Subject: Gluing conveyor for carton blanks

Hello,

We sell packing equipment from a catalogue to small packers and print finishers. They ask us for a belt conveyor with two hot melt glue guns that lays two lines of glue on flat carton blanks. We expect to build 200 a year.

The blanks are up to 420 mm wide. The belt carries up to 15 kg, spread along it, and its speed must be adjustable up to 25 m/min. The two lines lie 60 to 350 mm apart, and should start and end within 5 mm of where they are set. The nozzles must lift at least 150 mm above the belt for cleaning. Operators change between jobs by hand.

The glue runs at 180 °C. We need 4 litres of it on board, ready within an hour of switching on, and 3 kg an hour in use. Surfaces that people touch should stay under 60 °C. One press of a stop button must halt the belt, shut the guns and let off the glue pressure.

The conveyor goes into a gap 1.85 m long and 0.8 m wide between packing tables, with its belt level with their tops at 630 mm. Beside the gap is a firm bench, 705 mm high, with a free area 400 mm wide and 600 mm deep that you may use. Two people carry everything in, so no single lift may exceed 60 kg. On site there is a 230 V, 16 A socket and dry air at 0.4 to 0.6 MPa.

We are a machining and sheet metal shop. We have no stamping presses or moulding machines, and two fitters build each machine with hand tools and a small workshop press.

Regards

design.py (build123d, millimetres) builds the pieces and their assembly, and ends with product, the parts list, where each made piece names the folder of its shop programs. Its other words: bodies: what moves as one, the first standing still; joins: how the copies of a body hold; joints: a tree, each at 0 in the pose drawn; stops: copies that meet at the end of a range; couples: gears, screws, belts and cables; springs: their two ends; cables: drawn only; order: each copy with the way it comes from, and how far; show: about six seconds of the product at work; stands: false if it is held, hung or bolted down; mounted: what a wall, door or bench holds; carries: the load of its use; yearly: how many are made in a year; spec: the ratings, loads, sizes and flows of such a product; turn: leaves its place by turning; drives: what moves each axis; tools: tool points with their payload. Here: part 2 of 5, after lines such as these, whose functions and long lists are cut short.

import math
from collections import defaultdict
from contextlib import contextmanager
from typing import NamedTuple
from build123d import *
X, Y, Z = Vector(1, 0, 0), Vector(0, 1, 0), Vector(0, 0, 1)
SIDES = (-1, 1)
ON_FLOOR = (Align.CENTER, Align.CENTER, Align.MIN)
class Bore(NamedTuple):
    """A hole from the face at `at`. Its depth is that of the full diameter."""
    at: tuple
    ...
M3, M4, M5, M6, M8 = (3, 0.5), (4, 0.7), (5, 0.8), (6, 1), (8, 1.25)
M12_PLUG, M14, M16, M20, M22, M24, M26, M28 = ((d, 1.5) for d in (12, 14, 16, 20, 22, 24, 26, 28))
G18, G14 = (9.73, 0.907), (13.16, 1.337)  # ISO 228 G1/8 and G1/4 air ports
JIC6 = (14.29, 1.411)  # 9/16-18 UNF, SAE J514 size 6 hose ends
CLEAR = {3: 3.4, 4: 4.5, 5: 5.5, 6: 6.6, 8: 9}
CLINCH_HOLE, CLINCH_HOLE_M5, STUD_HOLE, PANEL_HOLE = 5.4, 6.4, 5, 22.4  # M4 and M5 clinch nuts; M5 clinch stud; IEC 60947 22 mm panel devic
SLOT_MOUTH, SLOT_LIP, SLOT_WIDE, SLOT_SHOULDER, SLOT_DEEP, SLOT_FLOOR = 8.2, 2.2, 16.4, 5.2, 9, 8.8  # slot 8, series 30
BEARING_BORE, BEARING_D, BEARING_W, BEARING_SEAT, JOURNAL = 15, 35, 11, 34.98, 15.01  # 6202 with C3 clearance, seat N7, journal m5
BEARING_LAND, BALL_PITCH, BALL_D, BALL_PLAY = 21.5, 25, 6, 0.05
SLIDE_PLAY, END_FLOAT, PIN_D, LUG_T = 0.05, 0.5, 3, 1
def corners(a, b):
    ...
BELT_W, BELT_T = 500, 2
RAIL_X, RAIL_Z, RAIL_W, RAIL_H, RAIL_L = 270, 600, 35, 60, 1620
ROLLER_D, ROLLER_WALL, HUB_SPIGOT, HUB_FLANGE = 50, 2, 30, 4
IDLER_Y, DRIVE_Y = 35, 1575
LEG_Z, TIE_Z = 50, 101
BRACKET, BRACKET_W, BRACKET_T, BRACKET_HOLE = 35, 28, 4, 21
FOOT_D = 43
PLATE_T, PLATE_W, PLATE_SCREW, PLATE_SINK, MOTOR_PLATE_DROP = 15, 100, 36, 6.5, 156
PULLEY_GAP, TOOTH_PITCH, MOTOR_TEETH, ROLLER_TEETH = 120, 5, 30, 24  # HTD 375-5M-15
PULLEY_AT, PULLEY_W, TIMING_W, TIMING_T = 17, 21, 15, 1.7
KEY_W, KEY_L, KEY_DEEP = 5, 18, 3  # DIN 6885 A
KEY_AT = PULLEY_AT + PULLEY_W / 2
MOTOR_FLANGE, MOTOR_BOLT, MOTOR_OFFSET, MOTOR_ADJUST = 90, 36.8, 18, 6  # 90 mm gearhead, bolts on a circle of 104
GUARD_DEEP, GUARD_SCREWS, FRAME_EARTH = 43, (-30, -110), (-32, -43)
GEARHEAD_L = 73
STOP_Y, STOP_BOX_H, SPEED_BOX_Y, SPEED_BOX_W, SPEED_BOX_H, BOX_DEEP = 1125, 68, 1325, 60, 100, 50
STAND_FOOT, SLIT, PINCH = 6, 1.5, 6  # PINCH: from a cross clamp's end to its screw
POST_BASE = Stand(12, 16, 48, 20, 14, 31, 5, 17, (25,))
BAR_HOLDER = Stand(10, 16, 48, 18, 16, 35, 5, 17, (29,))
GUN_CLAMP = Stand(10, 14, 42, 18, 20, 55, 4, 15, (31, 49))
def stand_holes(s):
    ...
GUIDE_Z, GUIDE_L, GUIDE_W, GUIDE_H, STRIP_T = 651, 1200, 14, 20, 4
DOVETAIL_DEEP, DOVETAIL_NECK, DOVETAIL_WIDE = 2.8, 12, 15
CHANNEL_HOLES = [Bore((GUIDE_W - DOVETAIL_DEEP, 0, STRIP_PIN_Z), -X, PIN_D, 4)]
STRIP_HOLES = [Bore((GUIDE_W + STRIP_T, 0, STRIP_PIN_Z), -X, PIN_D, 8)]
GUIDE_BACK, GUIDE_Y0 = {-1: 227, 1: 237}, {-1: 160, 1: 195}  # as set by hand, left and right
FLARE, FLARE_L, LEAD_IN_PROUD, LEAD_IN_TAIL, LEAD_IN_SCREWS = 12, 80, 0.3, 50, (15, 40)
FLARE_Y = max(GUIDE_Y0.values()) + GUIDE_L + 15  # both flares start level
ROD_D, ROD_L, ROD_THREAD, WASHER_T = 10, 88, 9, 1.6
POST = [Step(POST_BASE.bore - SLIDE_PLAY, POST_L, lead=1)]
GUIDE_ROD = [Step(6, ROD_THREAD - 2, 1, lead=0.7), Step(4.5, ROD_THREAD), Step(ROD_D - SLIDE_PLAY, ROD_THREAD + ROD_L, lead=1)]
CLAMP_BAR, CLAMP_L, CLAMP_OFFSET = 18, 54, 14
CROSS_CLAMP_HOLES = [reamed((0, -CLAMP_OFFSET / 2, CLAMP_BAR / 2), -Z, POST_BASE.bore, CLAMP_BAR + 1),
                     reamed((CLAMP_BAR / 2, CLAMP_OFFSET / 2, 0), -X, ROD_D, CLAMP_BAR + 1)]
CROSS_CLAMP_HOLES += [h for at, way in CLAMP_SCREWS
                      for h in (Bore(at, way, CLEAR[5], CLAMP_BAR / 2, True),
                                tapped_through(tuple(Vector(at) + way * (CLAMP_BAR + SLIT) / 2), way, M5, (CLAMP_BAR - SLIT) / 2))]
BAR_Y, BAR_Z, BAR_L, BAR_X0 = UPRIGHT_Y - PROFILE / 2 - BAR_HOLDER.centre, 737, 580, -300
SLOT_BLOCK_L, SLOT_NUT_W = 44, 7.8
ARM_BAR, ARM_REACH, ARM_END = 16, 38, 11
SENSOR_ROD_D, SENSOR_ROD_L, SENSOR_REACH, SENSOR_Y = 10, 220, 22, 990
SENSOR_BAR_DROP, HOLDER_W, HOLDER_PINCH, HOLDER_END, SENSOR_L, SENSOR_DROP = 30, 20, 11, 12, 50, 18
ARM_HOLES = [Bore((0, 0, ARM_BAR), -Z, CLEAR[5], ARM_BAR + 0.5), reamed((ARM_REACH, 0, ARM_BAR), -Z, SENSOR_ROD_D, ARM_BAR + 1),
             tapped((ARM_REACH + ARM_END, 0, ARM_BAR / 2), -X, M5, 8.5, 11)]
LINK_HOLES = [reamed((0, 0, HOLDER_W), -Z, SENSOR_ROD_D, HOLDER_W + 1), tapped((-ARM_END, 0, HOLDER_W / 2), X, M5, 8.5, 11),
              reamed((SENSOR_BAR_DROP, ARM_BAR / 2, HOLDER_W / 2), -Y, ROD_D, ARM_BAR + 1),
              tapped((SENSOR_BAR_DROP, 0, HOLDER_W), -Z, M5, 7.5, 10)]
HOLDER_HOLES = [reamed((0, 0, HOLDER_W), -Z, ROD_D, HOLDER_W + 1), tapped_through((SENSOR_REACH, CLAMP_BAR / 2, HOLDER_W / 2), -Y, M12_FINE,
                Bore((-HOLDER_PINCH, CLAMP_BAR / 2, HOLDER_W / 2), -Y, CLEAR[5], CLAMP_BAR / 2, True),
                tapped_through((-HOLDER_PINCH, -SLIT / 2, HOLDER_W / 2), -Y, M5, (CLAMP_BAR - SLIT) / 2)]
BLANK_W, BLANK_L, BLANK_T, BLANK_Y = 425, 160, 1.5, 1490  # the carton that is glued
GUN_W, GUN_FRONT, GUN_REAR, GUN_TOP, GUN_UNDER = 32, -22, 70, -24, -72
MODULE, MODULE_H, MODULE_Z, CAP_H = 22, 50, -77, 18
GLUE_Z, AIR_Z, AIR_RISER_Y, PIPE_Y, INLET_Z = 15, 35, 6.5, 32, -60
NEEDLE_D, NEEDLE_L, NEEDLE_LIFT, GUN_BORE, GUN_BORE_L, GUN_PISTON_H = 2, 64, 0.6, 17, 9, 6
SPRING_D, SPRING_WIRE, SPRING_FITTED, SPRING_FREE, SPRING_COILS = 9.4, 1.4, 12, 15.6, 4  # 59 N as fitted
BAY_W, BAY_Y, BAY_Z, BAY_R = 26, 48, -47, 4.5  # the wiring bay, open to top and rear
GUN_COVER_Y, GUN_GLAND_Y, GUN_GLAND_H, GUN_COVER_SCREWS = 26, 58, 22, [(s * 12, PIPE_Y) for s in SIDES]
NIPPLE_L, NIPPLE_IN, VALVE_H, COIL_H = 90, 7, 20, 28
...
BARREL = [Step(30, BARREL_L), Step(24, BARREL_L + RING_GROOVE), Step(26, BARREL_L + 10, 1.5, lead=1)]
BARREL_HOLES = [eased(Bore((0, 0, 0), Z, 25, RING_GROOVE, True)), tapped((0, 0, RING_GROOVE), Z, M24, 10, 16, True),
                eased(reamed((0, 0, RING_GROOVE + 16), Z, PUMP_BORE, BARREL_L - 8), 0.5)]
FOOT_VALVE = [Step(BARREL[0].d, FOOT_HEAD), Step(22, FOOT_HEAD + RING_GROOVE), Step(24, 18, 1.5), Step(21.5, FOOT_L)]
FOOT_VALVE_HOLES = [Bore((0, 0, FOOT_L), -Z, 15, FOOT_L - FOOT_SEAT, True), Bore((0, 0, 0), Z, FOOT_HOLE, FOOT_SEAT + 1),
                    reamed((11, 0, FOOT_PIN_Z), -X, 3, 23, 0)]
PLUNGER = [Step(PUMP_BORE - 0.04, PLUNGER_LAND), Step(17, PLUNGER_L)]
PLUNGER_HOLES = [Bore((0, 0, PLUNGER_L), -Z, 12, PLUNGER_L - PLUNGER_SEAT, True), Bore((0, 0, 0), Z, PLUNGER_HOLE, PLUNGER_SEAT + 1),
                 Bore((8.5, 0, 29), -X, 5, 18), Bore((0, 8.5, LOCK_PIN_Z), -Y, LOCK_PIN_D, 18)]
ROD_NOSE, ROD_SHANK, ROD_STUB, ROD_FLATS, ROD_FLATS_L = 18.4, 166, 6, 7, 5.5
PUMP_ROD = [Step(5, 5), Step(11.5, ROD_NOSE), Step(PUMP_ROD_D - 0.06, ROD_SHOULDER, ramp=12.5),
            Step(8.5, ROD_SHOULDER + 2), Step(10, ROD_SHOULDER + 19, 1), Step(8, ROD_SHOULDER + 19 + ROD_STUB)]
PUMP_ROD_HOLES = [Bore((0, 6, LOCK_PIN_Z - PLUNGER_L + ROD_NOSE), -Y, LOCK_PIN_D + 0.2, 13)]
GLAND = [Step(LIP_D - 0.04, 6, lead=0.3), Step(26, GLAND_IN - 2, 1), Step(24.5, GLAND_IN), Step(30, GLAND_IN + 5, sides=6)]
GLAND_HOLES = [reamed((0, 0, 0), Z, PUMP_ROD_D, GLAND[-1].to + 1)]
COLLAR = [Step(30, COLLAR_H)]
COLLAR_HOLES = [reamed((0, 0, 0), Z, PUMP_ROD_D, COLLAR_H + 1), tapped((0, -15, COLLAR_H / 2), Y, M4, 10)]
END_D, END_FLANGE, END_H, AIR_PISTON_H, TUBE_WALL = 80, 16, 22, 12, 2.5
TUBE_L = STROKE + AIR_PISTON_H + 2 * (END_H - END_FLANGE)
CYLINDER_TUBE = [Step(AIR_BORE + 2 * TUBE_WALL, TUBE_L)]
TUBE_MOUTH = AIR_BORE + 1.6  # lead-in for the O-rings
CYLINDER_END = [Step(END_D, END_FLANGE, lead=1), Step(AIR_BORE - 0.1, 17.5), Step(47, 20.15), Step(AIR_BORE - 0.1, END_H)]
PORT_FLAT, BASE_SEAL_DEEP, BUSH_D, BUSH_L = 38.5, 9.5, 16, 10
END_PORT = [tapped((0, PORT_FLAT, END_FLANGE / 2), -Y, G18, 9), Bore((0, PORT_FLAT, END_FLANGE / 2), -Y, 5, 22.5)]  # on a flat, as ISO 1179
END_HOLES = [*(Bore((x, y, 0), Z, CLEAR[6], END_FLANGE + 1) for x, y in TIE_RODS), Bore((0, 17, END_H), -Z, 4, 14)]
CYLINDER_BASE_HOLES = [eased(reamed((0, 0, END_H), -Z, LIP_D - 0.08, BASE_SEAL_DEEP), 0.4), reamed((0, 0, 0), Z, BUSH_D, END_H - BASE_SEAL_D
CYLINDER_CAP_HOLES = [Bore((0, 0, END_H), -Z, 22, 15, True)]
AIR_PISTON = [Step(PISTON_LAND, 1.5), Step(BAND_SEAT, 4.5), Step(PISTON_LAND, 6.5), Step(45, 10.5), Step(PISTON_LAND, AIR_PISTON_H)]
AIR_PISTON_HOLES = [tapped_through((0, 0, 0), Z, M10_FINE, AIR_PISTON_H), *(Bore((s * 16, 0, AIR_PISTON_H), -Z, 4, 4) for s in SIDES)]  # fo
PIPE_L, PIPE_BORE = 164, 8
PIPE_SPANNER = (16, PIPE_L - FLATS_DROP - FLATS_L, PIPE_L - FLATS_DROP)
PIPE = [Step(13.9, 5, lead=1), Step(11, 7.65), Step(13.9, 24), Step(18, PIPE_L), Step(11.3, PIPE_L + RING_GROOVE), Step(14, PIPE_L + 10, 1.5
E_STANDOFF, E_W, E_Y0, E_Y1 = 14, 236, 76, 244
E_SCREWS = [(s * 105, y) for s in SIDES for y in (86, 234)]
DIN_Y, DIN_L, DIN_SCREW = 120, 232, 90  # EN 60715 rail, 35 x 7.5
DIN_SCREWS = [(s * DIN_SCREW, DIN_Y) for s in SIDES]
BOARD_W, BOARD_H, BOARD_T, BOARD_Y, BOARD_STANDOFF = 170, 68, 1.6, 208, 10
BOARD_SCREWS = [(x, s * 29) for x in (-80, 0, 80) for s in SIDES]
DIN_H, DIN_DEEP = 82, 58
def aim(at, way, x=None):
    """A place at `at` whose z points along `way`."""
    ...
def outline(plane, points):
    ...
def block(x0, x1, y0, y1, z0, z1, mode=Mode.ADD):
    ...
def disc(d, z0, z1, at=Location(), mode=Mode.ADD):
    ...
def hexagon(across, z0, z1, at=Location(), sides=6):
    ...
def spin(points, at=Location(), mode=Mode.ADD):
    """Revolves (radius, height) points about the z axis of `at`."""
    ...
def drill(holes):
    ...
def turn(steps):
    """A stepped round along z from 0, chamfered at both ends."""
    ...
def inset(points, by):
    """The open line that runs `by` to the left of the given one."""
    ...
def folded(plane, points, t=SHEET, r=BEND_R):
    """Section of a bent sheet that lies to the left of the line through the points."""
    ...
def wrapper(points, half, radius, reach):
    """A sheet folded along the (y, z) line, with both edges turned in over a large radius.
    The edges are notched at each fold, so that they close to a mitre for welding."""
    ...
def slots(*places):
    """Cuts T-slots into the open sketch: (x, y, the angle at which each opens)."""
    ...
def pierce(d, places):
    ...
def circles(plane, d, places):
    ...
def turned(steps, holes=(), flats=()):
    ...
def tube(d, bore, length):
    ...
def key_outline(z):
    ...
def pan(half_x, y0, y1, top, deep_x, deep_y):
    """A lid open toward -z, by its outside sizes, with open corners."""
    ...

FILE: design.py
def make_drive_guard():
    with BuildPart() as part:
        pan(PLATE_W / 2 + SHEET, -MOTOR_PLATE_DROP, RAIL_H / 2, GUARD_DEEP, GUARD_DEEP, GUARD_DEEP - PLATE_T - 0.5)
        extrude(circles(Plane.YZ, 5, [(y, PLATE_T / 2) for y in GUARD_SCREWS]), PLATE_W, both=True, mode=Mode.SUBTRACT)
    return part.part


# ================================================================ guide and bridge pieces
def shaft_support(s):
    with BuildPart() as part:
        Box(s.thick, s.flange, STAND_FOOT, align=ON_FLOOR)
        Box(s.thick, s.column, s.top, align=ON_FLOOR)
        drill(stand_holes(s))
        block(-s.thick, s.thick, -SLIT / 2, SLIT / 2, s.centre, s.top, Mode.SUBTRACT)
    return part.part


def make_post_base():
    return shaft_support(POST_BASE)


def make_bar_holder():
    return shaft_support(BAR_HOLDER)


def make_gun_clamp():
    return shaft_support(GUN_CLAMP)


def make_cross_clamp():
    with BuildPart() as part:
        Box(CLAMP_BAR, CLAMP_L, CLAMP_BAR)
        drill(CROSS_CLAMP_HOLES)
        block(-SLIT / 2, SLIT / 2, -CLAMP_L / 2, -CLAMP_OFFSET / 2, -CLAMP_BAR, CLAMP_BAR, Mode.SUBTRACT)
        block(-CLAMP_BAR, CLAMP_BAR, CLAMP_OFFSET / 2, CLAMP_L / 2, -SLIT / 2, SLIT / 2, Mode.SUBTRACT)
    return part.part


def make_guide_post():
    return turned(POST)


def make_guide_rod():
    return turned(GUIDE_ROD)


def dovetail(play=0):
    root = GUIDE_W - DOVETAIL_DEEP
    wide, neck = (DOVETAIL_WIDE - play) / 2, (DOVETAIL_NECK - play) / 2
    return [(root, wide), (root, -wide), (GUIDE_W, -neck), (GUIDE_W, neck)]


def make_guide_channel():
    with BuildPart() as part:
        with BuildSketch():
            RectangleRounded(GUIDE_W, GUIDE_H, 1, align=(Align.MIN, Align.CENTER))
            slots((0, 0, 180))
            Polygon(*dovetail(), align=None, mode=Mode.SUBTRACT)
        extrude(amount=GUIDE_L)
        drill(CHANNEL_HOLES)
    return part.part


def make_guide_strip():
    with BuildPart() as part:
        with BuildSketch():
            with Locations((GUIDE_W + STRIP_T / 2, 0)):
                RectangleRounded(STRIP_T, GUIDE_H, 1.5)
            Polygon(*dovetail(0.3), align=None)
        extrude(amount=GUIDE_L)
        drill(STRIP_HOLES)
    return part.part


def lead_in(s):
    """Screwed to the channel's back; it steps across the channel's end and flares. x points to the belt's middle, y = 0 is that end."""
    face, throat = GUIDE_W + STRIP_T + LEAD_IN_PROUD, FLARE_Y - GUIDE_Y0[s] - GUIDE_L
    path = [(0, -LEAD_IN_TAIL), (0, BEND_R), (face, BEND_R), (face, throat), (face - FLARE, throat + FLARE_L)]
    with BuildPart() as part:
        extrude(folded(Plane.XY, path), GUIDE_H / 2, both=True)
        extrude(circles(Plane.YZ, CLEAR[5], [(-y, 0) for y in LEAD_IN_SCREWS]), -SHEET, mode=Mode.SUBTRACT)
    return part.part


def make_left_lead_in():
    return lead_in(-1)


def make_right_lead_in():
    return lead_in(1)


def make_crossbar():
    return tube(ROD_D - SLIDE_PLAY, 0, BAR_L)


def make_sensor_rod():
    return tube(SENSOR_ROD_D, 0, SENSOR_ROD_L)


def make_sensor_arm():
    with BuildPart() as part:
        block(-BAR_HOLDER.thick / 2, ARM_REACH + ARM_END, -ARM_BAR / 2, ARM_BAR / 2, 0, ARM_BAR)
        drill(ARM_HOLES)
    return part.part


def make_sensor_link():
    with BuildPart() as part:
        block(-ARM_END, SENSOR_BAR_DROP + ARM_END, -ARM_BAR / 2, ARM_BAR / 2, 0, HOLDER_W)
        drill(LINK_HOLES)
    return part.part


def make_sensor_holder():
    with BuildPart() as part:
        block(-HOLDER_PINCH - PINCH, SENSOR_REACH + HOLDER_END, -CLAMP_BAR / 2, CLAMP_BAR / 2, 0, HOLDER_W)
        drill(HOLDER_HOLES)
        block(-HOLDER_PINCH - PINCH, 0, -SLIT / 2, SLIT / 2, 0, HOLDER_W, Mode.SUBTRACT)
    return part.part


# ================================================================ gun pieces
def make_gun_body():
    with BuildPart() as part:
        block(-GUN_W / 2, GUN_W / 2, GUN_FRONT, GUN_REAR, GUN_UNDER, GUN_TOP)
        with BuildSketch(Plane.XZ.offset(-BAY_Y)):
            with Locations((0, GUN_TOP)):
                RectangleRounded(BAY_W, 2 * (GUN_TOP - BAY_Z), BAY_R)
        extrude(amount=BAY_Y - GUN_REAR, mode=Mode.SUBTRACT)
        drill(GUN_BODY_HOLES + BAY_HOLES)
    return part.part


def make_gun_cover():
    top = GUN_TOP + SHEET
    with BuildPart() as part:
        extrude(folded(Plane.YZ, [(GUN_REAR, BAY_Z + 0.5), (GUN_REAR, top), (GUN_COVER_Y, top)]), BAY_W / 2 - 0.5, both=True)
        fillet(part.edges().filter_by(Axis.Y).group_by(Axis.Z)[0], BAY_R)
        block(-GUN_W / 2, GUN_W / 2, GUN_COVER_Y, GUN_REAR - 2 * SHEET - BEND_R, GUN_TOP, top)
        with BuildSketch(Plane.XY.offset(GUN_TOP)):
            with Locations((0, GUN_COVER_Y)):  # it slips round the air nipple
                SlotCenterToCenter(2 * (PIPE_Y - GUN_COVER_Y), 11, rotation=90)
            with Locations((0, GUN_GLAND_Y)):
                Circle(12.3 / 2)
            with Locations(*GUN_COVER_SCREWS):
                Circle(CLEAR[3] / 2)
        extrude(amount=SHEET, mode=Mode.SUBTRACT)
    return part.part


def make_heat_spacer():
    with BuildPart() as part:
        Box(GUN_CLAMP.thick, GUN_CLAMP.flange, HEAT_SPACER_T, align=ON_FLOOR)
        drill(HEAT_SPACER_HOLES)
    return part.part


def make_gun_module():
    with BuildPart() as part:
        Box(MODULE, MODULE, MODULE_H, align=ON_FLOOR)
        drill(MODULE_HOLES)
    return part.part


def make_module_cap():
    with BuildPart() as part:
        Box(MODULE, MODULE, CAP_H, align=ON_FLOOR)
        drill(CAP_HOLES)
    return part.part


def make_needle():
    return turned(NEEDLE, flats=(NEEDLE_FLATS, NEEDLE_L - NEEDLE_FLATS_L, NEEDLE_L))


def make_gun_piston():
    return turned(GUN_PISTON, GUN_PISTON_HOLES)


def make_lantern_bush():
    return turned(LANTERN, LANTERN_HOLES)


def make_valve_seat():
    return turned(SEAT, SEAT_HOLES)


def make_nozzle():
    return turned(NOZZLE, NOZZLE_HOLES)


def make_valve_spring():
    return tube(SPRING_D, SPRING_D - 2 * SPRING_WIRE, SPRING_FITTED)


# ================================================================ melter sheet metal
def make_base_plate():
    with BuildPart() as part:
        with BuildSketch():
            RectangleRounded(2 * BASE_HALF, DEPTH, 3, align=(Align.CENTER, Align.MIN))
            pierce(5, [*CABINET_SCREWS, *HOUSING_SCREWS, *WALL_SCREWS])
            pierce(CLEAR[6], [(x, TANK_Y + y) for x, y in PILLARS])
            pierce(CLINCH_HOLE_M5, SKID_SCREWS)
            pierce(STUD_HOLE, [EARTH_AT])
            with Locations((0, 110)), GridLocations(12, 1, 9, 1):  # cooling air inlet
                SlotOverall(60, 4, rotation=90, mode=Mode.SUBTRACT)
        extrude(amount=BASE_T)
    return part.part


def make_foot_rail():
    with BuildPart() as part:
        extrude(folded(Plane.XZ, [(-SKID_FLANGE, SKID_H - BASE_T), (0, SKID_H - BASE_T), (0, 0), (SKID_FLANGE + BASE_T, 0)], BASE_T, BASE_T),
                SKID_L / 2, both=True)
        with BuildSketch():
            with Locations(*((-SKID_SCREW, s * (SKID_L / 2 - SKID_END)) for s in SIDES)):
                Circle(CLEAR[5] / 2)
            with Locations(*((20, s * (SKID_L / 2 - 2 * SKID_END)) for s in SIDES)):  # slots for M8 bench bolts
                SlotOverall(18, CLEAR[8], rotation=90)
        extrude(amount=SKID_H, mode=Mode.SUBTRACT)
    return part.part


def cabinet_side(holes=()):
    with BuildPart() as part:
        with BuildSketch():
            Polygon(*inset(CABINET, EDGE_LIP), align=None)
            with Locations(SIDE_VENT_AT), GridLocations(9, 8, 3, 6):
                Circle(2.2, mode=Mode.SUBTRACT)
            for d, places in holes:
                pierce(d, places)
        extrude(amount=SHEET)
    return part.part


def make_cabinet_left():
    return cabinet_side([(STUD_HOLE, [CABINET_EARTH])])


def make_cabinet_right():
    return cabinet_side([(PANEL_HOLE, [GAUGE_AT, SWITCH_AT]), (16.3, [GLAND_AT]), (GROMMET_HOLE, [AIR_ENTRY]), (CLINCH_HOLE, AIR_SCREWS),
                         (M3[0], VALVE_STUDS)])


def make_cabinet_band():
    with BuildPart() as part:
        wrapper(CABINET, HALF_W, EDGE_R, EDGE_LIP)
        with BuildSketch(Plane.XY.offset(FLOOR_Z)):  # open floor between the sills
            with Locations((0, SEAM_Y)):
                RectangleRounded(2 * (HALF_W - SILL), 2 * (SEAM_Y - STILE), 8)
            with Locations(*CABINET_SCREWS):
                Circle(CLINCH_HOLE / 2)
        extrude(amount=SHEET, mode=Mode.SUBTRACT)
        with BuildSketch(Plane(FRONT)):
            with Locations((0, SCREEN_UP)):  # service opening
                RectangleRounded(196, 150, 8)
            with Locations(*PANEL_SCREWS):
                Circle(CLINCH_HOLE / 2)
        extrude(amount=-SHEET, mode=Mode.SUBTRACT)
        with BuildSketch(Plane.XY.offset(ROOF_Z)):
            with Locations(TOP_VENT_AT), GridLocations(**TOP_VENTS):
                SlotOverall(VENT_L, VENT_W)
            with Locations(LAMP_AT):
                Circle(PANEL_HOLE / 2)
        extrude(amount=-SHEET, mode=Mode.SUBTRACT)
    return part.part


def make_front_panel():
    top = (FRONT * Pos(0, PANEL_UP)).position
    with BuildPart() as part:
        extrude(folded(Plane.YZ, [(0, CREASE_Z - PANEL_LIP), (0, CREASE_Z), (top.Y, top.Z)]), PANEL_W / 2, both=True)
        with BuildSketch(Plane(FRONT)):
            with Locations((0, SCREEN_UP)):
                Rectangle(*SCREEN_CUT)
            with Locations(*PANEL_SCREWS):
                Circle(CLEAR[4] / 2)
        extrude(amount=SHEET, mode=Mode.SUBTRACT)
    return part.part


def make_screen_clamp():
    half, back = SCREEN_W / 2 + 4, -SCREEN_DEEP - SHEET
    with BuildPart() as part:
        extrude(folded(Plane.XZ, [(-half, 0), (-half, back), (half, back), (half, 0)]), 15, both=True)
        extrude(circles(Plane.XY, CLEAR[4], [(s * SCREEN_SCREW, 0) for s in SIDES]), back, mode=Mode.SUBTRACT)
    return part.part


def make_housing_side():
    inner = HALF_W - SILL
    with BuildPart() as part:
        extrude(folded(Plane.XZ, [(inner, FLOOR_Z), (HALF_W, FLOOR_Z), (HALF_W, ROOF_Z), (inner, ROOF_Z)], r=EDGE_R - SHEET), HOUSING_L / 2, both=True)
        block(inner, HALF_W - STILE, HOUSING_TAB - HOUSING_L / 2, HOUSING_L / 2 - HOUSING_TAB, ROOF_Z - SHEET, ROOF_Z, Mode.SUBTRACT)
        for x, z in ((FLOOR_SCREW_X, FLOOR_Z), (SILL_X, ROOF_Z - SHEET)):
            extrude(circles(Plane.XY.offset(z), CLINCH_HOLE, [(x, s * (HOUSING_L / 2 - SILL_END)) for s in SIDES]), SHEET, mode=Mode.SUBTRACT)
    return part.part


def end_wall():
    """An upright wall on y = 0 that fits inside the housing sides, with a flange toward +y at top and bottom."""
    with BuildSketch(Plane.XZ) as plate:
        with Locations((0, (FLOOR_Z + ROOF_Z) / 2)):
            RectangleRounded(2 * (HALF_W - SHEET) - 0.6, ROOF_Z - FLOOR_Z - 2 * SHEET - 0.6, EDGE_R - SHEET)
        with Locations((0, FLOOR_Z), (0, ROOF_Z)):
            Rectangle(WALL_FLANGE_W + 4, 10, mode=Mode.SUBTRACT)
    extrude(plate.sketch, SHEET, dir=Y)
    extrude(folded(Plane.YZ, [(WALL_FLANGE, ROOF_Z), (0, ROOF_Z), (0, FLOOR_Z), (WALL_FLANGE, FLOOR_Z)]), WALL_FLANGE_W / 2, both=True)
    extrude(circles(Plane.XY.offset(FLOOR_Z), CLINCH_HOLE, [(s * WALL_SCREW_X, WALL_SCREW) for s in SIDES]), SHEET, mode=Mode.SUBTRACT)
    extrude(circles(Plane.XY.offset(ROOF_Z), CLINCH_HOLE, [(0, WALL_SCREW)]), -SHEET, mode=Mode.SUBTRACT)


def make_bulkhead():
    with BuildPart() as part:
        end_wall()
        for d, places in ((GROMMET_HOLE, GROMMETS), (7.1, E_SCREWS)):
            extrude(circles(Plane.XZ, d, places), -SHEET, mode=Mode.SUBTRACT)
    return part.part


def make_rear_panel():  # it stands turned about z
    with BuildPart() as part:
        end_wall()
        with BuildSketch(Plane.XZ):
            with Locations((-sum(OUTLET_WINDOW) / 2, REAR_Z)):
                RectangleRounded(OUTLET_WINDOW[1] - OUTLET_WINDOW[0], 32, 5)
            with Locations(*((-x, REAR_Z) for x in SOCKET_X)):
                Circle(PANEL_HOLE / 2)
            with Locations((-MAINS_X, REAR_Z), (-SIGNAL_X, REAR_Z)):
                Circle(16.3 / 2)
            with Locations((-REAR_EARTH[0], REAR_EARTH[1])):
                Circle(STUD_HOLE / 2)
        extrude(amount=-SHEET, mode=Mode.SUBTRACT)
    return part.part


def make_deck():
    with BuildPart() as part:
        with BuildSketch():
            with Locations((0, SEAM_Y + HOUSING_L / 2)):
                RectangleRounded(2 * (HALF_W - EDGE_R), HOUSING_L, 2)
            with Locations(NECK_AT):
                RectangleRounded(NECK_W - 4, NECK_L - 4, 2, mode=Mode.SUBTRACT)
            with Locations((COVER_X, PUMP_Y + 13)):  # way for the pump and its leads
                RectangleRounded(HEAD_W + 6, 134, 2, mode=Mode.SUBTRACT)
            with Locations((PUMP_DUCT[0], PUMP_Y + HEAD_FRONT - 2)):
                RectangleRounded(30, 20, 4, mode=Mode.SUBTRACT)
            pierce(5, DECK_SCREWS)
        extrude(amount=SHEET)
    return part.part


def make_cover_side():
    with BuildPart() as part:
        with BuildSketch():
            Polygon(*inset(COVER, COVER_LIP), align=None)
            with Locations(COVER_VENT_AT), GridLocations(**COVER_VENTS):
                SlotOverall(COVER_VENT_L, 2.5, mode=Mode.SUBTRACT)
        extrude(amount=SHEET)
    return part.part

def cover_band(points, wall_y):
    with BuildPart() as part:
        wrapper(points, COVER_HALF, COVER_R, COVER_LIP)
        screws = circles(Plane.XZ.offset(-wall_y), 5, [(s * COVER_SCREW[0], DECK_Z + COVER_SCREW[1]) for s in SIDES])
        extrude(screws, SHEET, both=True, mode=Mode.SUBTRACT)
    return part.part


def make_cover_front():
    return cover_band([COVER_JOINT, *COVER[3:]], COVER_Y0)


def make_cover_back():
    return cover_band([*COVER[:3], COVER_JOINT], COVER_Y1)


def make_cover_angle():
    with BuildPart() as part:
        extrude(folded(Plane.YZ, [(0, ANGLE_H), (0, 0), (ANGLE_FOOT, 0)]), ANGLE_W / 2, both=True)
        extrude(circles(Plane.XZ, CLINCH_HOLE, [(s * COVER_SCREW[0], COVER_SCREW[1]) for s in SIDES]), -SHEET, mode=Mode.SUBTRACT)
    return part.part


def make_air_bracket():
    with BuildPart() as part:
        extrude(folded(Plane.XZ, [(0, 22), (0, 0), (AIR_REACH + 19, 0)], AIR_BRACKET_T, 2), 19, both=True)
        fillet(part.edges().filter_by(Axis.Z).group_by(Axis.X)[-1], 12)
        extrude(circles(Plane.XY, 28.4, [(AIR_REACH, 0)]), AIR_BRACKET_T, mode=Mode.SUBTRACT)
        extrude(circles(Plane.YZ, CLEAR[4], [(s * AIR_SCREW[0], AIR_SCREW[1]) for s in SIDES]), AIR_BRACKET_T, mode=Mode.SUBTRACT)
    return part.part


def make_tank_lid():
    half_x, half_y = NECK_W / 2 + LID_PLAY + SHEET, NECK_L / 2 + LID_PLAY + SHEET
    with BuildPart() as part:
        pan(half_x, -half_y, half_y, SHEET, LID_H, LID_H)
        with GridLocations(HANDLE_PITCH, 1, 2, 1):
            Hole(CLEAR[4] / 2)
    return part.part


def lid_plate(thick, hole):
    with BuildPart() as part:
        with BuildSketch():
            RectangleRounded(NECK_W - 2 * (NECK_WALL + LID_PLAY), NECK_L - 2 * (NECK_WALL + LID_PLAY), 4)
            pierce(hole, [(s * HANDLE_PITCH / 2, 0) for s in SIDES])
        extrude(amount=thick)
    return part.part


def make_lid_liner():
    return lid_plate(SHEET, CLEAR[4])


def make_lid_mat():
    return lid_plate(LID_MAT_T, LID_SPACER_D + 3)


def make_electrical_plate():
    with BuildPart() as part:
        with BuildSketch():
            with Locations((0, (E_Y0 + E_Y1) / 2)):
                RectangleRounded(E_W, E_Y1 - E_Y0, 4)
            pierce(CLEAR[4], E_SCREWS)
            pierce(4.2, [(x, BOARD_Y + y) for x, y in BOARD_SCREWS])
            pierce(CLINCH_HOLE, DIN_SCREWS)
        extrude(amount=-HEAVY_SHEET)
    return part.part


def make_control_board():
    with BuildPart() as part:
        with BuildSketch():
            Rectangle(BOARD_W, BOARD_H)
            pierce(3.2, BOARD_SCREWS)
        extrude(amount=BOARD_T)
    return part.part


def mat(width, height):  # aerogel blanket
    with BuildPart() as part:
        with BuildSketch():
            RectangleRounded(width, height, 3)
        extrude(amount=MAT_T)
    return part.part


def make_side_mat():
    return mat(SIDE_MAT_L, SIDE_MAT_H)


def make_end_mat():
    return mat(MAT_W, MAT_H)


def make_head_mat():
    return mat(HEAD_MAT_L, HEAD_MAT_H)


def make_top_mat():
    with BuildPart() as part:
        with BuildSketch():
            RectangleRounded(TOP_MAT_W, TOP_MAT_L, 3)
            with Locations((NECK_AT[0], NECK_AT[1] - TANK_Y)):
                Rectangle(NECK_W + 2, NECK_L + 2, mode=Mode.SUBTRACT)
            with Locations((COVER_X, PUMP_Y - TANK_Y + HEAD_REAR + PLUG_OUT + 1)):  # way for the pump head and its leads
                Rectangle(HEAD_W + 2, TOP_MAT_L, align=(Align.CENTER, Align.MAX), mode=Mode.SUBTRACT)
            pierce(10, RIM_SCREWS)
        extrude(amount=TOP_MAT_T)
    return part.part


def make_floor_mat():
    with BuildPart() as part:
        with BuildSketch():
            RectangleRounded(FLOOR_MAT_W, FLOOR_MAT_L, 3)
            pierce(PILLAR_D + 1, PILLARS)
        extrude(amount=FLOOR_MAT_T)
    return part.part


# ================================================================ tank and pump pieces
def drafted(wide, z, stock):
    """From the tank's rim down to z, `wide` outside its mouth. `stock` is the casting's machining allowance."""
    lean = stock * math.tan(math.radians(TANK_DRAFT))
    with BuildSketch(Plane.XY.offset(TANK_H + stock)) as mouth:
        RectangleRounded(TANK_W + 2 * (wide + lean), TANK_L + 2 * (wide + lean), TANK_R + min(wide, TANK_WALL) + lean)
    extrude(mouth.sketch, z - TANK_H - stock, taper=TANK_DRAFT)


def tank_room(stock=0):
    with BuildPart() as room:
        drafted(0, TANK_FLOOR, stock)
        slope = [(SUMP_X, TANK_FLOOR), (-TANK_W / 2, TANK_FLOOR + TANK_RISE), (-TANK_W / 2, 0), (SUMP_X, 0)]
        extrude(outline(Plane.XZ, slope), TANK_L, both=True, mode=Mode.SUBTRACT)
        with BuildSketch(Plane.XY.offset(TANK_FLOOR)):
            with Locations(*((FIN_X, y) for y in FIN_Y)):
                SlotOverall(FIN_L, FIN_T)
        extrude(amount=FIN_TOP - TANK_FLOOR, taper=3, mode=Mode.SUBTRACT)
        low = room.edges().filter_by(lambda e: e.bounding_box().max.Z < TANK_FLOOR + TANK_RISE + 1)
        fillet(low.filter_by(lambda e: abs(e.center().X - SUMP_X) > 0.01), 4)
        extrude(circles(Plane.XY.offset(TANK_FLOOR), SCREEN_BOSS_D, [(COVER_X, PUMP_Y - TANK_Y)]), SCREEN_BOSS_H, taper=20, mode=Mode.SUBTRACT)
        fillet(room.edges(Select.LAST).filter_by(GeomType.CIRCLE), 2)
    return room.part


def tank_outside(stock=0):
    with BuildPart() as part:
        drafted(TANK_WALL, -stock, stock)
        drafted(RIM_W, TANK_H - RIM_H, stock)
        under_rim = part.faces().filter_by(Plane.XY).sort_by(Axis.Z)[1]
        fillet(under_rim.inner_wires()[0].edges(), 4)
    return part.part


def make_tank():
    with BuildPart() as part:
        add(tank_outside())
        add(tank_room(), mode=Mode.SUBTRACT)
        drill(TANK_HOLES + TANK_LEAD_IN)
    return part.part


def make_tank_top():
    with BuildPart() as part:
        with BuildSketch():
            RectangleRounded(TANK_W + 2 * RIM_W, TANK_L + 2 * RIM_W, TANK_R)
            with Locations((NECK_AT[0], NECK_AT[1] - TANK_Y)):
                RectangleRounded(NECK_W - 2 * NECK_WALL, NECK_L - 2 * NECK_WALL, 4, mode=Mode.SUBTRACT)
            pierce(36, [(COVER_X, PUMP_Y - TANK_Y)])
            pierce(PIPE[3].d + 2, [FEED])
        extrude(amount=TOP_T)
        drill(TOP_HOLES)
    return part.part


def make_filler_neck():
    with BuildPart() as part:
        with BuildSketch():
            Rectangle(NECK_W, NECK_L)
            Rectangle(NECK_W - 2 * NECK_WALL, NECK_L - 2 * NECK_WALL, mode=Mode.SUBTRACT)
        extrude(amount=NECK_H)
    return part.part


def make_tank_pillar():
    return tube(PILLAR_D, PILLAR_D - 2 * PILLAR_WALL, PILLAR_L)


def make_manifold():
    with BuildPart() as part:
        block(-MANIFOLD_W / 2, MANIFOLD_W / 2, MANIFOLD_FRONT, MANIFOLD_REAR, -MANIFOLD_H, 0)
        drill(MANIFOLD_HOLES)
    return part.part


def make_pump_head():
    with BuildPart() as part:
        block(-HEAD_W / 2, HEAD_W / 2, HEAD_FRONT, HEAD_REAR, 0, HEAD_H)
        drill(HEAD_HOLES)
    return part.part


def make_pump_barrel():
    return turned(BARREL, BARREL_HOLES, BARREL_SPANNER)


def make_foot_valve():
    return turned(FOOT_VALVE, FOOT_VALVE_HOLES, (BARREL_FLATS, 0, FOOT_FLATS_L))


def make_plunger():
    return turned(PLUNGER, PLUNGER_HOLES)


def make_pump_rod():
    return turned(PUMP_ROD, PUMP_ROD_HOLES, (ROD_FLATS, PUMP_ROD[-1].to - ROD_FLATS_L, PUMP_ROD[-1].to))


def make_rod_gland():
    return turned(GLAND, GLAND_HOLES)


def make_switch_collar():
    return turned(COLLAR, COLLAR_HOLES)


def make_transfer_pipe():
    return turned(PIPE, [Bore((0, 0, 0), Z, PIPE_BORE, PIPE[-1].to)], PIPE_SPANNER)


def make_cylinder_spacer():
    return turned(SPACER, [Bore((0, 0, 0), Z, SPACER_BORE, SPACER_L)])


def cylinder_end(holes):
    with BuildPart() as part:
        turn(CYLINDER_END)
        block(-END_D, END_D, PORT_FLAT, END_D, 0, END_FLANGE, Mode.SUBTRACT)
        drill([*holes, *END_PORT, *END_HOLES])
    return part.part


def make_cylinder_base():
    return cylinder_end(CYLINDER_BASE_HOLES)


def make_cylinder_cap():
    return cylinder_end(CYLINDER_CAP_HOLES)


def make_cylinder_tube():
    return turned(CYLINDER_TUBE, [Bore((0, 0, z), way, AIR_BORE, TUBE_L, mouth=TUBE_MOUTH) for z, way in ((0, Z), (TUBE_L, -Z))])


def make_air_piston():
    return turned(AIR_PISTON, AIR_PISTON_HOLES)


def make_valve_bracket():  # it carries the switches that reverse the pump valve
    with BuildPart() as part:
        extrude(folded(Plane.YZ, [(0, BRACKET_H), (0, 0), (21, 0)], HEAVY_SHEET, HEAVY_SHEET), GUN_CLAMP.flange / 2, both=True)
        drill(SWITCH_HOLES)
        extrude(circles(Plane.XY, CLEAR[4], [(u, v - BRACKET_Y) for u, v in BRACKET_SCREWS]), HEAVY_SHEET, mode=Mode.SUBTRACT)
    return part.part


# ================================================================ bought parts
CAP_HEAD = {3: (5.5, 2.5), 4: (7, 3), 5: (8.5, 4), 6: (10, 5), 8: (13, 6)}  # head, key
BUTTON_HEAD = {3: (5.7, 2), 4: (7.6, 2.5), 5: (9.5, 3), 6: (10.5, 4), 8: (14, 5)}
NUTS = {"ISO4035 M3": (3, 5.5, 1.5), "ISO4032 M6": (6, 10, 5.2), "ISO4032 M8": (8, 13, 6.8), "ISO4035 M8x1": (8, 13, 4), "ISO4032 M5": (5, 8, 4.7),
        "ISO10511 M3": (3, 5.5, 4), "ISO10511 M6": (6, 10, 7), "ISO10511 M8": (8, 13, 9.2),
        "ISO4035 M10x1": (10, 16, 5), "ISO4035 M12x1": (12, 18, 6), "lock nut M12x1.5": (12, 15, 3),
        "lock nut M16x1.5": (16, 22, 5), "panel nut M22x1.5": (22, 27, 5), "ring nut M28x1.5": (28, 32, 5)}
SLOT_NUT = [(5.6, -7), (7.8, -4.8), (7.8, -SLOT_LIP), (3.95, -SLOT_LIP), (3.95, -0.5)]


def make_screw(name):
    standard, size = name.split(" M")
    d, length = map(int, size.split("x"))
    shank = [(0, -length), (d / 2 - 0.4, -length), (d / 2, 0.4 - length)]
    if standard == "ISO4762":
        (head, key), top = CAP_HEAD[d], d
        shape = [(d / 2, 0), (head / 2, 0), (head / 2, 0.9 * d), (0.45 * head, d)]
    elif standard == "ISO7380":
        (head, key), top = BUTTON_HEAD[d], 0.55 * d
        shape = [(d / 2, 0), (head / 2, 0), (head / 2, 0.08 * d), (0.45 * head, 0.22 * d), (0.24 * head, top)]
    elif standard == "ISO10642":
        key, top, shape = BUTTON_HEAD[d][1], 0, [(d / 2, -0.62 * d), (1.12 * d, 0)]
    else:
        key, top, shape = d / 2 * (standard == "ISO4026"), 0, [(d / 2, 0)]
    with BuildPart() as part:
        spin([*shank, *shape, (0, top)])
        if key:
            with BuildSketch(Plane.XY.offset(top)):
                RegularPolygon(key / 2, 6, major_radius=False)
            extrude(amount=-0.45 * d, mode=Mode.SUBTRACT)
    return part.part


def make_nut(name):
    d, across, high = NUTS[name]
    with BuildPart() as part:
        collar = 0.3 * d * name.startswith("ISO10511")
        hexagon(across, 0, high - collar)
        if collar:
            spin([(0, high - collar), (0.47 * across, high - collar), (0.4 * across, high), (0, high)])
        Hole(d / 2)
    return part.part


def make_clinch_nut(d, hole, body):
    return revolved([(d / 2, -0.9), (hole / 2, -0.9), (hole / 2, 0), (body / 2, 0), (body / 2, 2), (d / 2, 2)])


def make_o_ring(bore, cord):
    with BuildPart() as part:
        Torus((bore + cord) / 2, cord / 2)
    return part.part


def make_ball(d):
    with BuildPart() as part:
        Sphere(d / 2)
    return part.part


def make_slot_nut(d):
    """Hammer nut under a profile's face at z = 0; the slot runs along y."""
    with BuildPart() as part:
        spin([(0, -7), *SLOT_NUT, (0, -0.5)])
        Box(20, SLOT_NUT_W, 20, mode=Mode.INTERSECT)
        Hole(d / 2)
    return part.part


def make_slot_block():
    with BuildPart() as part:
        extrude(outline(Plane.XZ, [*SLOT_NUT, *((-x, z) for x, z in reversed(SLOT_NUT))]), SLOT_BLOCK_L / 2, both=True)
        with GridLocations(1, 2 * BAR_HOLDER.screw_y, 1, 2):
            Hole(2.5)
    return part.part


def make_corner_bracket():
    with BuildPart() as part:
        extrude(outline(Plane.YZ, [(0, 0), (BRACKET, 0), (BRACKET, BRACKET_T), (BRACKET - 6, BRACKET_T), (BRACKET_T, BRACKET - 6),
                                   (BRACKET_T, BRACKET), (0, BRACKET)]), BRACKET_W / 2, both=True)
        block(3 - BRACKET_W / 2, BRACKET_W / 2 - 3, BRACKET_T, BRACKET, BRACKET_T, BRACKET, Mode.SUBTRACT)
        drill([Bore((0, BRACKET_HOLE, 0), Z, CLEAR[6], BRACKET_T), Bore((0, 0, BRACKET_HOLE), Y, CLEAR[6], BRACKET_T)])
    return part.part


def make_levelling_foot():
    with BuildPart() as part:
        spin([(0, 4), (FOOT_D / 2, 4), (FOOT_D / 2, 11), (FOOT_D / 2 - 3, 14), (4, 16), (4, LEG_Z + 25), (0, LEG_Z + 25)])
        hexagon(14, 15, 25)
    return part.part


def make_belt():  # its spiral lace joint is not drawn
    with BuildPart() as part:
        with BuildSketch(Plane.YZ):
            SlotCenterToCenter(DRIVE_Y - IDLER_Y, ROLLER_D + 2 * BELT_T)
            SlotCenterToCenter(DRIVE_Y - IDLER_Y, ROLLER_D, mode=Mode.SUBTRACT)
        extrude(amount=BELT_W / 2, both=True)
    return part.part


def pulley_radius(teeth):
    return teeth * TOOTH_PITCH / math.tau - 0.57


def make_bearing_ring(inner):
    """The outer ring carries both seals; the inner one carries the balls and their cage, as one ring."""
    with BuildPart() as part:
        add(tube(BEARING_LAND - 0.1, BEARING_BORE, BEARING_W) if inner else tube(BEARING_D, BEARING_LAND + 0.1, BEARING_W))
        with Locations((0, 0, BEARING_W / 2)):
            Torus(BALL_PITCH / 2, BALL_D / 2 + (0 if inner else BALL_PLAY), mode=Mode.ADD if inner else Mode.SUBTRACT)
    return part.part


def make_pulley(teeth):
    r = pulley_radius(teeth)
    with BuildPart() as part:
        with BuildSketch():
            Circle(r)
            with PolarLocations(r - 0.6, teeth):
                Circle(1.5, mode=Mode.SUBTRACT)
        extrude(amount=PULLEY_W)
        for z in (0, PULLEY_W - 2):
            disc(2 * r + 6, z, z + 2)
        Hole(BEARING_BORE / 2)
        block(0, BEARING_BORE / 2 + 2.3, -KEY_W / 2, KEY_W / 2, 0, PULLEY_W, Mode.SUBTRACT)
        drill([Bore((0, r, PULLEY_W / 2), -Y, 5, r, True)])
    return part.part


def make_timing_belt():  # its teeth are not drawn
    small, large = pulley_radius(ROLLER_TEETH), pulley_radius(MOTOR_TEETH)
    rise = (large - small) / PULLEY_GAP
    run = math.sqrt(1 - rise ** 2)
    with BuildPart() as part:
        with BuildSketch():
            for more, mode in ((TIMING_T, Mode.ADD), (0, Mode.SUBTRACT)):
                a, b = small + more, large + more
                with BuildLine():
                    upper = ThreePointArc((a * run, a * rise), (0, a), (-a * run, a * rise))
                    lower = ThreePointArc((-b * run, b * rise - PULLEY_GAP), (0, -b - PULLEY_GAP), (b * run, b * rise - PULLEY_GAP))
                    Line(upper @ 1, lower @ 0)
                    Line(lower @ 1, upper @ 0)
                make_face(mode=mode)
        extrude(amount=TIMING_W / 2, both=True)
    return part.part


def make_key():
    with BuildPart() as part:
        extrude(key_outline(0), KEY_W)
    return part.part


def make_gearmotor():
    with BuildPart() as part:
        with BuildSketch():
            RectangleRounded(MOTOR_FLANGE, MOTOR_FLANGE, 7)
            pierce(CLEAR[6], corners(MOTOR_BOLT, MOTOR_BOLT))
        extrude(amount=-GEARHEAD_L)
        spin([(0, -GEARHEAD_L), (44, -GEARHEAD_L), (44, -165), (45, -165), (45, -215), (38, -222), (0, -222)])
        block(-66, -40, -20, 20, -150, -100)
        disc(34, 0, 7, Pos(0, -MOTOR_OFFSET))
        disc(BEARING_BORE + 0.1, -20, 7, Pos(0, -MOTOR_OFFSET), Mode.SUBTRACT)
    return part.part


def make_motor_shaft():
    with BuildPart() as part:
        disc(BEARING_BORE, -20, PULLEY_AT + PULLEY_W)
        extrude(key_outline(KEY_AT), KEY_W, mode=Mode.SUBTRACT)
    return part.part


def rail_box(wide, high):
    """A control box on z = 0, with a fixing ear at each end."""
    with BuildSketch() as case:
        RectangleRounded(wide, high, 5)
    extrude(case.sketch, BOX_DEEP)
    block(-10, 10, -high / 2 - 18, high / 2 + 18, 0, 4)
    drill([Bore((0, s * (high / 2 + 10), 0), Z, CLEAR[5], 4) for s in SIDES])


def make_speed_controller():
    with BuildPart() as part:
        rail_box(SPEED_BOX_W, SPEED_BOX_H)
        disc(24, 0, 14, aim((-SPEED_BOX_W / 2, 0, BOX_DEEP / 2), -X))
    return part.part


def make_stop_box():
    with BuildPart() as part:
        rail_box(STOP_BOX_H, STOP_BOX_H)
    return part.part


def revolved(points):
    with BuildPart() as part:
        spin(points)
    return part.part


def make_stop_button():
    return revolved([(0, 0), (14, 0), (14, 18), (20, 18), (20, 26), (12, 31), (0, 32)])


def make_carton_blank():
    with BuildPart() as part:
        with BuildSketch():
            Rectangle(BLANK_W, BLANK_L - 50)
            Rectangle(BLANK_W - 70, BLANK_L)
        extrude(amount=BLANK_T)
    return part.part


def make_probe():
    with BuildPart() as part:
        disc(4, -7, 0)
        hexagon(7, 0, 5)
        disc(4, 5, 10)
    return part.part


def make_cutout():
    with BuildPart() as part:
        disc(4, -6, 0)
        hexagon(17, 0, 4)
        disc(16, 4, 14)
    return part.part


def make_seal_screw():
    with BuildPart() as part:
        with BuildSketch():
            Circle(4)
            RegularPolygon(2, 6, major_radius=False, mode=Mode.SUBTRACT)
        extrude(amount=-5)
    return part.part


def make_port_plug():
    with BuildPart() as part:
        disc(12, -PLUG_L, 0)
        disc(17, 0, PLUG_OUT)
        with BuildSketch(Plane.XY.offset(PLUG_OUT)):
            RegularPolygon(3, 6, major_radius=False)
        extrude(amount=-7, mode=Mode.SUBTRACT)
    return part.part


ELBOW_BEND = Pos(0, 0, ELBOW_NECK) * Rot(45, 0, 0)
ELBOW_TIP = ELBOW_BEND * Pos(0, 0, ELBOW_ARM)


def make_hose_elbow():
    with BuildPart() as part:
        disc(JIC6[0], -ELBOW_STUD, -ELBOW_WAIST)
        disc(11.9, -ELBOW_WAIST, 0)
        disc(20, 0, 1)
        hexagon(17, 1, 7)
        disc(13, 7, ELBOW_NECK)
        with Locations(ELBOW_BEND):
            Sphere(8)
        disc(JIC6[0], 0, ELBOW_ARM, ELBOW_BEND)
        disc(7, -ELBOW_STUD, ELBOW_NECK + 1, mode=Mode.SUBTRACT)
        disc(6.5, -1, ELBOW_ARM, ELBOW_BEND, Mode.SUBTRACT)
    return part.part


def make_hose_end():
    with BuildPart() as part:
        hexagon(19, -9, 8)
        spin([(0, 8), (7, 8), (7, 16), (12, 16), (15, 24), (15, HOSE_END_L), (0, HOSE_END_L)])
        disc(JIC6[0], -9, 0, mode=Mode.SUBTRACT)
        Hole(4)
    return part.part


def make_discharge_valve():
    """Air on its piston presses the poppet on the manifold's seat; without air it stands open."""
    with BuildPart() as part:
        disc(6, -DISCHARGE_DEEP, -STUD_L)
        disc(M12_PLUG[0], -STUD_L, 0)
        hexagon(19, 0, 8)
        spin([(0, 8), (7, 8), (7, 14), (14, 16), (14, DISCHARGE_L), (0, DISCHARGE_L)])
        disc(G18[0], DISCHARGE_L - 8, DISCHARGE_L, mode=Mode.SUBTRACT)
    return part.part


DRAIN_PORT = aim((0, 16, DRAIN_ARM), Y)  # on the drain elbow


def make_drain_elbow():
    with BuildPart() as part:
        disc(M12_PLUG[0], -STUD_L, 0)
        hexagon(17, 0, 5)
        block(-9, 9, -9, DRAIN_PORT.position.Y, 5, DRAIN_ARM + 9)
        drill([Bore((0, 0, -STUD_L), Z, 6, STUD_L + DRAIN_ARM), Bore(tuple(DRAIN_PORT.position), -Y, G14[0], 10, True),
               Bore(tuple(DRAIN_PORT.position), -Y, 6, DRAIN_PORT.position.Y)])
    return part.part


def make_drain_valve():
    """Its spout points along y, and a key turns its stem."""
    with BuildPart() as part:
        disc(G14[0], -8, 0)
        hexagon(17, 0, DRAIN_L)
        disc(9, 0, 22, aim((0, 0, DRAIN_L - 10), Y))
        disc(5, 10, 22, aim((0, 0, DRAIN_L - 10), Y), Mode.SUBTRACT)
        hexagon(8, DRAIN_L, DRAIN_L + 12)
    return part.part


def tube_socket(at, length, d=12):
    """Barrel and release collar of a push-in fitting for 6 mm tube."""
    spin([(0, 0), (d / 2 - 1, 0), (d / 2, 3), (d / 2, length - 3), (4, length - 3), (4, length - 1.5), (d / 2 - 0.5, length - 1.5),
          (d / 2 - 0.5, length), (3, length), (3, length - TUBE_IN), (0, length - TUBE_IN)], at)


def make_straight_fitting(thread, length, across):
    with BuildPart() as part:
        disc(thread[0], -length, 0)
        hexagon(across, 0, 5)
        tube_socket(Pos(0, 0, 3), 14, across - 0.5)
        Hole(1.25)
    return part.part


def make_branch_fitting(thread, ways):
    """An elbow or a tee on a threaded stud."""
    with BuildPart() as part:
        disc(thread[0], -6, 0)
        hexagon(round(thread[0]) + 2, 0, 4)
        block(-5, 5, -5.5, 5.5, 4, FITTING_H + 5.5)
        fillet(part.edges().group_by(Axis.Z)[-1].filter_by(Axis.X), 4)
        for s in ways:
            tube_socket(aim((3 * s, 0, FITTING_H), X * s), FITTING_ARM - 3)
            disc(4, 0, FITTING_ARM, aim((0, 0, FITTING_H), X * s), Mode.SUBTRACT)
        disc(4.5, -6, FITTING_H + 2.5, mode=Mode.SUBTRACT)
    return part.part


def make_compression_elbow():
    with BuildPart() as part:
        disc(G18[0], -6, 0)
        hexagon(14, 0, 4)
        block(-5, 5, -5, 5, 4, FITTING_H + 5)
        hexagon(12, 5, FITTING_ARM, aim((0, 0, FITTING_H), -X))
        disc(4, 0, FITTING_ARM, aim((0, 0, FITTING_H), -X), Mode.SUBTRACT)
        disc(4.5, -6, FITTING_H + 2.5, mode=Mode.SUBTRACT)
    return part.part


def make_y_branch():
    with BuildPart() as part:
        with BuildSketch():
            SlotOverall(25, 12)
        extrude(amount=3, both=True)
        for s in SIDES:
            tube_socket(Pos(s * Y_PITCH / 2, 0, 2), FITTING_ARM - 2)
        tube_socket(aim((0, 0, -2), -Z), FITTING_ARM - 2)
    return part.part


def make_air_inlet():
    with BuildPart() as part:
        disc(15, -14, 10, aim((0, 0, 0), -Y))
        hexagon(14, 10, 16, aim((0, 0, 0), -Y))
        disc(10, 16, 30, aim((0, 0, 0), -Y))
        tube_socket(Pos(0, 0, 3), FITTING_ARM - 3)
        disc(6, 0, 30, aim((0, 0, 0), -Y), Mode.SUBTRACT)
    return part.part


def make_gun_valve():
    with BuildPart() as part:
        Box(18, 22, VALVE_H, align=ON_FLOOR)
        disc(11, 0, 7, aim((0, -11, 12), -Y))
        disc(G18[0], 0, NIPPLE_IN + 2, mode=Mode.SUBTRACT)
    return part.part


def make_valve_coil():
    with BuildPart() as part:
        with BuildSketch():
            RectangleRounded(19, 26, 3)
        extrude(amount=COIL_H)
        block(-7, 7, -22, -13, 6, 22)
        disc(G18[0], COIL_H - 8, COIL_H, mode=Mode.SUBTRACT)
    return part.part


def make_air_valve():
    """A solenoid valve that lies on z = 0, with three sockets on its back."""
    with BuildPart() as part:
        Box(VALVE_L, 20, VALVE_T, align=ON_FLOOR)
        block(VALVE_L / 2, VALVE_L / 2 + VALVE_COIL_L, -9, 9, 1, VALVE_T - 1)
        for k in (-1, 0, 1):
            tube_socket(Pos(k * Y_PITCH, 0, VALVE_T - 4), VALVE_SOCKET_H - VALVE_T + 4)
        drill([Bore((s * VALVE_STUD, 0, 0), Z, CLEAR[3], VALVE_T) for s in SIDES])
    return part.part


def make_filter():
    with BuildPart() as part:
        spin([(0, 3), (13, 3), (13, 0), (10, 0), (10, -12), (6, -12), (6, -14), (7.7, -14), (7.7, 3 - FILTER_DEEP), (9, 3 - FILTER_DEEP),
              (9, -FILTER_DEEP), (6, -FILTER_DEEP), (6, -18), (0, -18)])
        hexagon(19, 3, 15)
        for z in range(24, FILTER_DEEP - 4, 8):
            disc(4, -9, 9, aim((0, 0, -z), X), Mode.SUBTRACT)
    return part.part


def make_tank_screen():
    with BuildPart() as part:
        spin([(20, 0), (21, 0), (21, 30), (17.5, 30), (17.5, 29), (20, 29)])
        for angle in range(0, 180, 30):
            with Locations(Pos(0, 0, 14) * Rot(0, 0, angle)):
                Box(50, 4, 20, mode=Mode.SUBTRACT)
    return part.part


def make_lid_handle():
    with BuildPart() as part:
        with BuildLine(Plane.XZ):
            FilletPolyline((-HANDLE_PITCH / 2, 0), (-HANDLE_PITCH / 2, HANDLE_H - 5), (HANDLE_PITCH / 2, HANDLE_H - 5), (HANDLE_PITCH / 2, 0), radius=9)
        with BuildSketch():
            with Locations((-HANDLE_PITCH / 2, 0)):
                RectangleRounded(11, 15, 4)
        sweep()
        extrude(circles(Plane.XY, 4, [(s * HANDLE_PITCH / 2, 0) for s in SIDES]), 11, mode=Mode.SUBTRACT)
    return part.part


def make_touch_screen():
    with BuildPart() as part:
        with BuildSketch():
            RectangleRounded(SCREEN_W, SCREEN_H, 4)
        extrude(amount=6)
        chamfer(part.edges().group_by(Axis.Z)[-1], 2)
        block(-61, 61, -37, 37, 5, 6, Mode.SUBTRACT)
        block(-55, 55, -33, 33, 5, 5.6)  # the bead round the glass
        block(-52, 52, -30, 30, 3, 6, Mode.SUBTRACT)
        block(0.5 - SCREEN_CUT[0] / 2, SCREEN_CUT[0] / 2 - 0.5, 0.5 - SCREEN_CUT[1] / 2, SCREEN_CUT[1] / 2 - 0.5, 0.5 - SCREEN_DEEP - SHEET, 0)
        for s in SIDES:
            disc(9, -SCREEN_DEEP - SHEET, -20, Pos(s * SCREEN_SCREW, 0))
            disc(4, -SCREEN_DEEP - SHEET, -22, Pos(s * SCREEN_SCREW, 0), Mode.SUBTRACT)
    return part.part


def make_screen_glass():
    with BuildPart() as part:
        Box(95, 54, 1, align=ON_FLOOR)
    return part.part


def make_status_lamp():
    return revolved([(0, -22), (11, -22), (11, 0), (19, 0), (19, 7), (15, 11), (12.5, 40), (10, 42), (0, 42)])


def make_panel_gauge():
    return revolved([(0, -16), (11, -16), (11, 0), (18, 0), (18, 5), (17, 6), (14.5, 6), (14.5, 5), (15.5, 5), (15.5, 4), (0, 4)])


ISOLATOR_FLOOR = 13


def make_isolator():
    with BuildPart() as part:
        with BuildSketch():
            RectangleRounded(48, 48, 4)
        extrude(amount=5)
        spin([(0, 5), (22, 5), (21, 21), (19.5, 21), (19.5, ISOLATOR_FLOOR), (0, ISOLATOR_FLOOR)])  # the shroud round the knob
        block(-6, 6, 20, 25, 5, 17)  # padlock lug
        disc(5, 20, 25, aim((0, 0, 11), Y), Mode.SUBTRACT)
        disc(22, -36, 0)
    return part.part


def make_isolator_knob():
    with BuildPart() as part:
        disc(36, 0, 5)
        with BuildSketch():
            SlotOverall(37, 11)
        extrude(amount=21, taper=4)
    return part.part

def make_regulator():
    with BuildPart() as part:
        with BuildSketch():
            RectangleRounded(36, 2 * REGULATOR_PORT[0], 7)
        extrude(amount=-REGULATOR_H)
        disc(28, 0, 8)
        drill([Bore((0, s * REGULATOR_PORT[0], REGULATOR_PORT[1]), Y * -s, G14[0], 9, True) for s in SIDES])
    return part.part


def make_regulator_knob():
    with BuildPart() as part:
        with BuildSketch():
            Circle(13)
            with PolarLocations(14, 12):
                Circle(1.8, mode=Mode.SUBTRACT)
        extrude(amount=30)
    return part.part


def make_filter_bowl():
    return revolved([(0, 0), (16, 0), (16, -30), (13, -39), (5, -43), (5, -54), (0, -54)])


def make_regulator_gauge():
    return revolved([(0, 0), (6, 0), (6, 6), (17, 6), (19, 8), (19, 26), (14.5, 26), (14.5, 25), (15.5, 25), (15.5, 24), (0, 24)])


def make_cable_gland(d, across, body, high):
    with BuildPart() as part:
        spin([(0, -8), (d / 2, -8), (d / 2, 0), (0.475 * d, 0), (0.475 * d, 5.5), (body / 2, 5.5), (body / 2, high - 6), (0.475 * d, high), (0, high)])
        hexagon(across, 0, 3.5)
        Hole(d / 4)
    return part.part


def make_grommet():
    r = GROMMET_HOLE / 2
    return revolved([(r - 1.5, -2), (r + 2, -2), (r + 2, 0), (r, 0), (r, SHEET), (r + 0.7, SHEET), (r - 0.5, SHEET + 2), (r - 1.5, SHEET + 2)])


def make_socket(d):
    """Its barrel has a key inside, and outside the thread for the plug's ring."""
    r = d / 2
    with BuildPart() as part:
        spin([(0, -14), (r, -14), (r, 0), (r + 3, 0), (r + 3, 3), (r - 1, 3), (r - 1, SOCKET_NOSE), (r - 3, SOCKET_NOSE), (r - 3, 5), (0, 5)])
        block(-1, 1, r - 4, r - 2.5, 5, SOCKET_NOSE)
    return part.part


def plug_length(d):
    return 2 * d + 4


def make_plug(d):
    r, length = d / 2, plug_length(d)
    with BuildPart() as part:
        spin([(0, 5.5), (r - 3.1, 5.5), (r - 3.1, SOCKET_NOSE), (r - 1.2, SOCKET_NOSE), (r - 1.2, PLUG_COLLAR), (r - 2.2, PLUG_COLLAR),
              (r - 2.2, RING_TOP + 0.2), (r, RING_TOP + 0.2), (r - 1, length - 8), (r / 2 + 0.5, length), (0, length)])
        block(-1.1, 1.1, r - 4.1, r, 5, SOCKET_NOSE, Mode.SUBTRACT)
    return part.part


def make_coupling_ring(d):
    """Captive on its plug, whose collar it draws on to the socket's barrel."""
    r = d / 2
    return revolved([(r - 1, RING_FOOT), (r + 2.5, RING_FOOT), (r + 2.5, RING_TOP - 2), (r, RING_TOP), (r - 2.1, RING_TOP), (r - 2.1, PLUG_COLLAR), (r - 1, PLUG_COLLAR)])


def make_gun_connector():  # the cordset's plug and the hose's socket as one mated pair, without their cable boots
    r, length = GUN_SOCKET_D / 2, plug_length(GUN_SOCKET_D)
    with BuildPart() as part:
        spin([(0, -GUN_SOCKET_L), (r, -GUN_SOCKET_L), (r, 0), (r + 3, 0), (r + 3, 3), (r + 2.5, 3), (r + 2.5, RING_TOP - 2), (r, RING_TOP),
              (r - 1, RING_TOP), (r / 2 + 0.5, length), (0, length)])
        for s, end in zip(SIDES, (-GUN_SOCKET_L, length)):
            disc(GUN_LEAD_D, 0, LEAD_GRIP, aim((0, 0, end), Z * -s), Mode.SUBTRACT)
    return part.part


def make_din_rail():
    with BuildPart() as part:
        hat = [(-17.5, 6.5), (-13.5, 6.5), (-13.5, 0), (13.5, 0), (13.5, 6.5), (17.5, 6.5)]
        extrude(outline(Plane.YZ, [*hat, *reversed(inset(hat, 1))]), DIN_L / 2, both=True)
        with GridLocations(2 * DIN_SCREW, 1, 2, 1):
            Hole(CLEAR[4] / 2)
    return part.part


def make_din_module(wide, high=DIN_H, deep=DIN_DEEP):
    """A modular device whose foot clips over the rail; z = 0 is the rail's face."""
    half = [(17.5, 0), (17.5, -1), (16.7, -1), (17.6, -4), (high / 2, -4), (high / 2, deep - 16), (22, deep - 16), (22, deep)]
    with BuildPart() as part:
        extrude(outline(Plane.YZ, [*half, *((-y, z) for y, z in reversed(half))]), wide / 2, both=True)
    return part.part
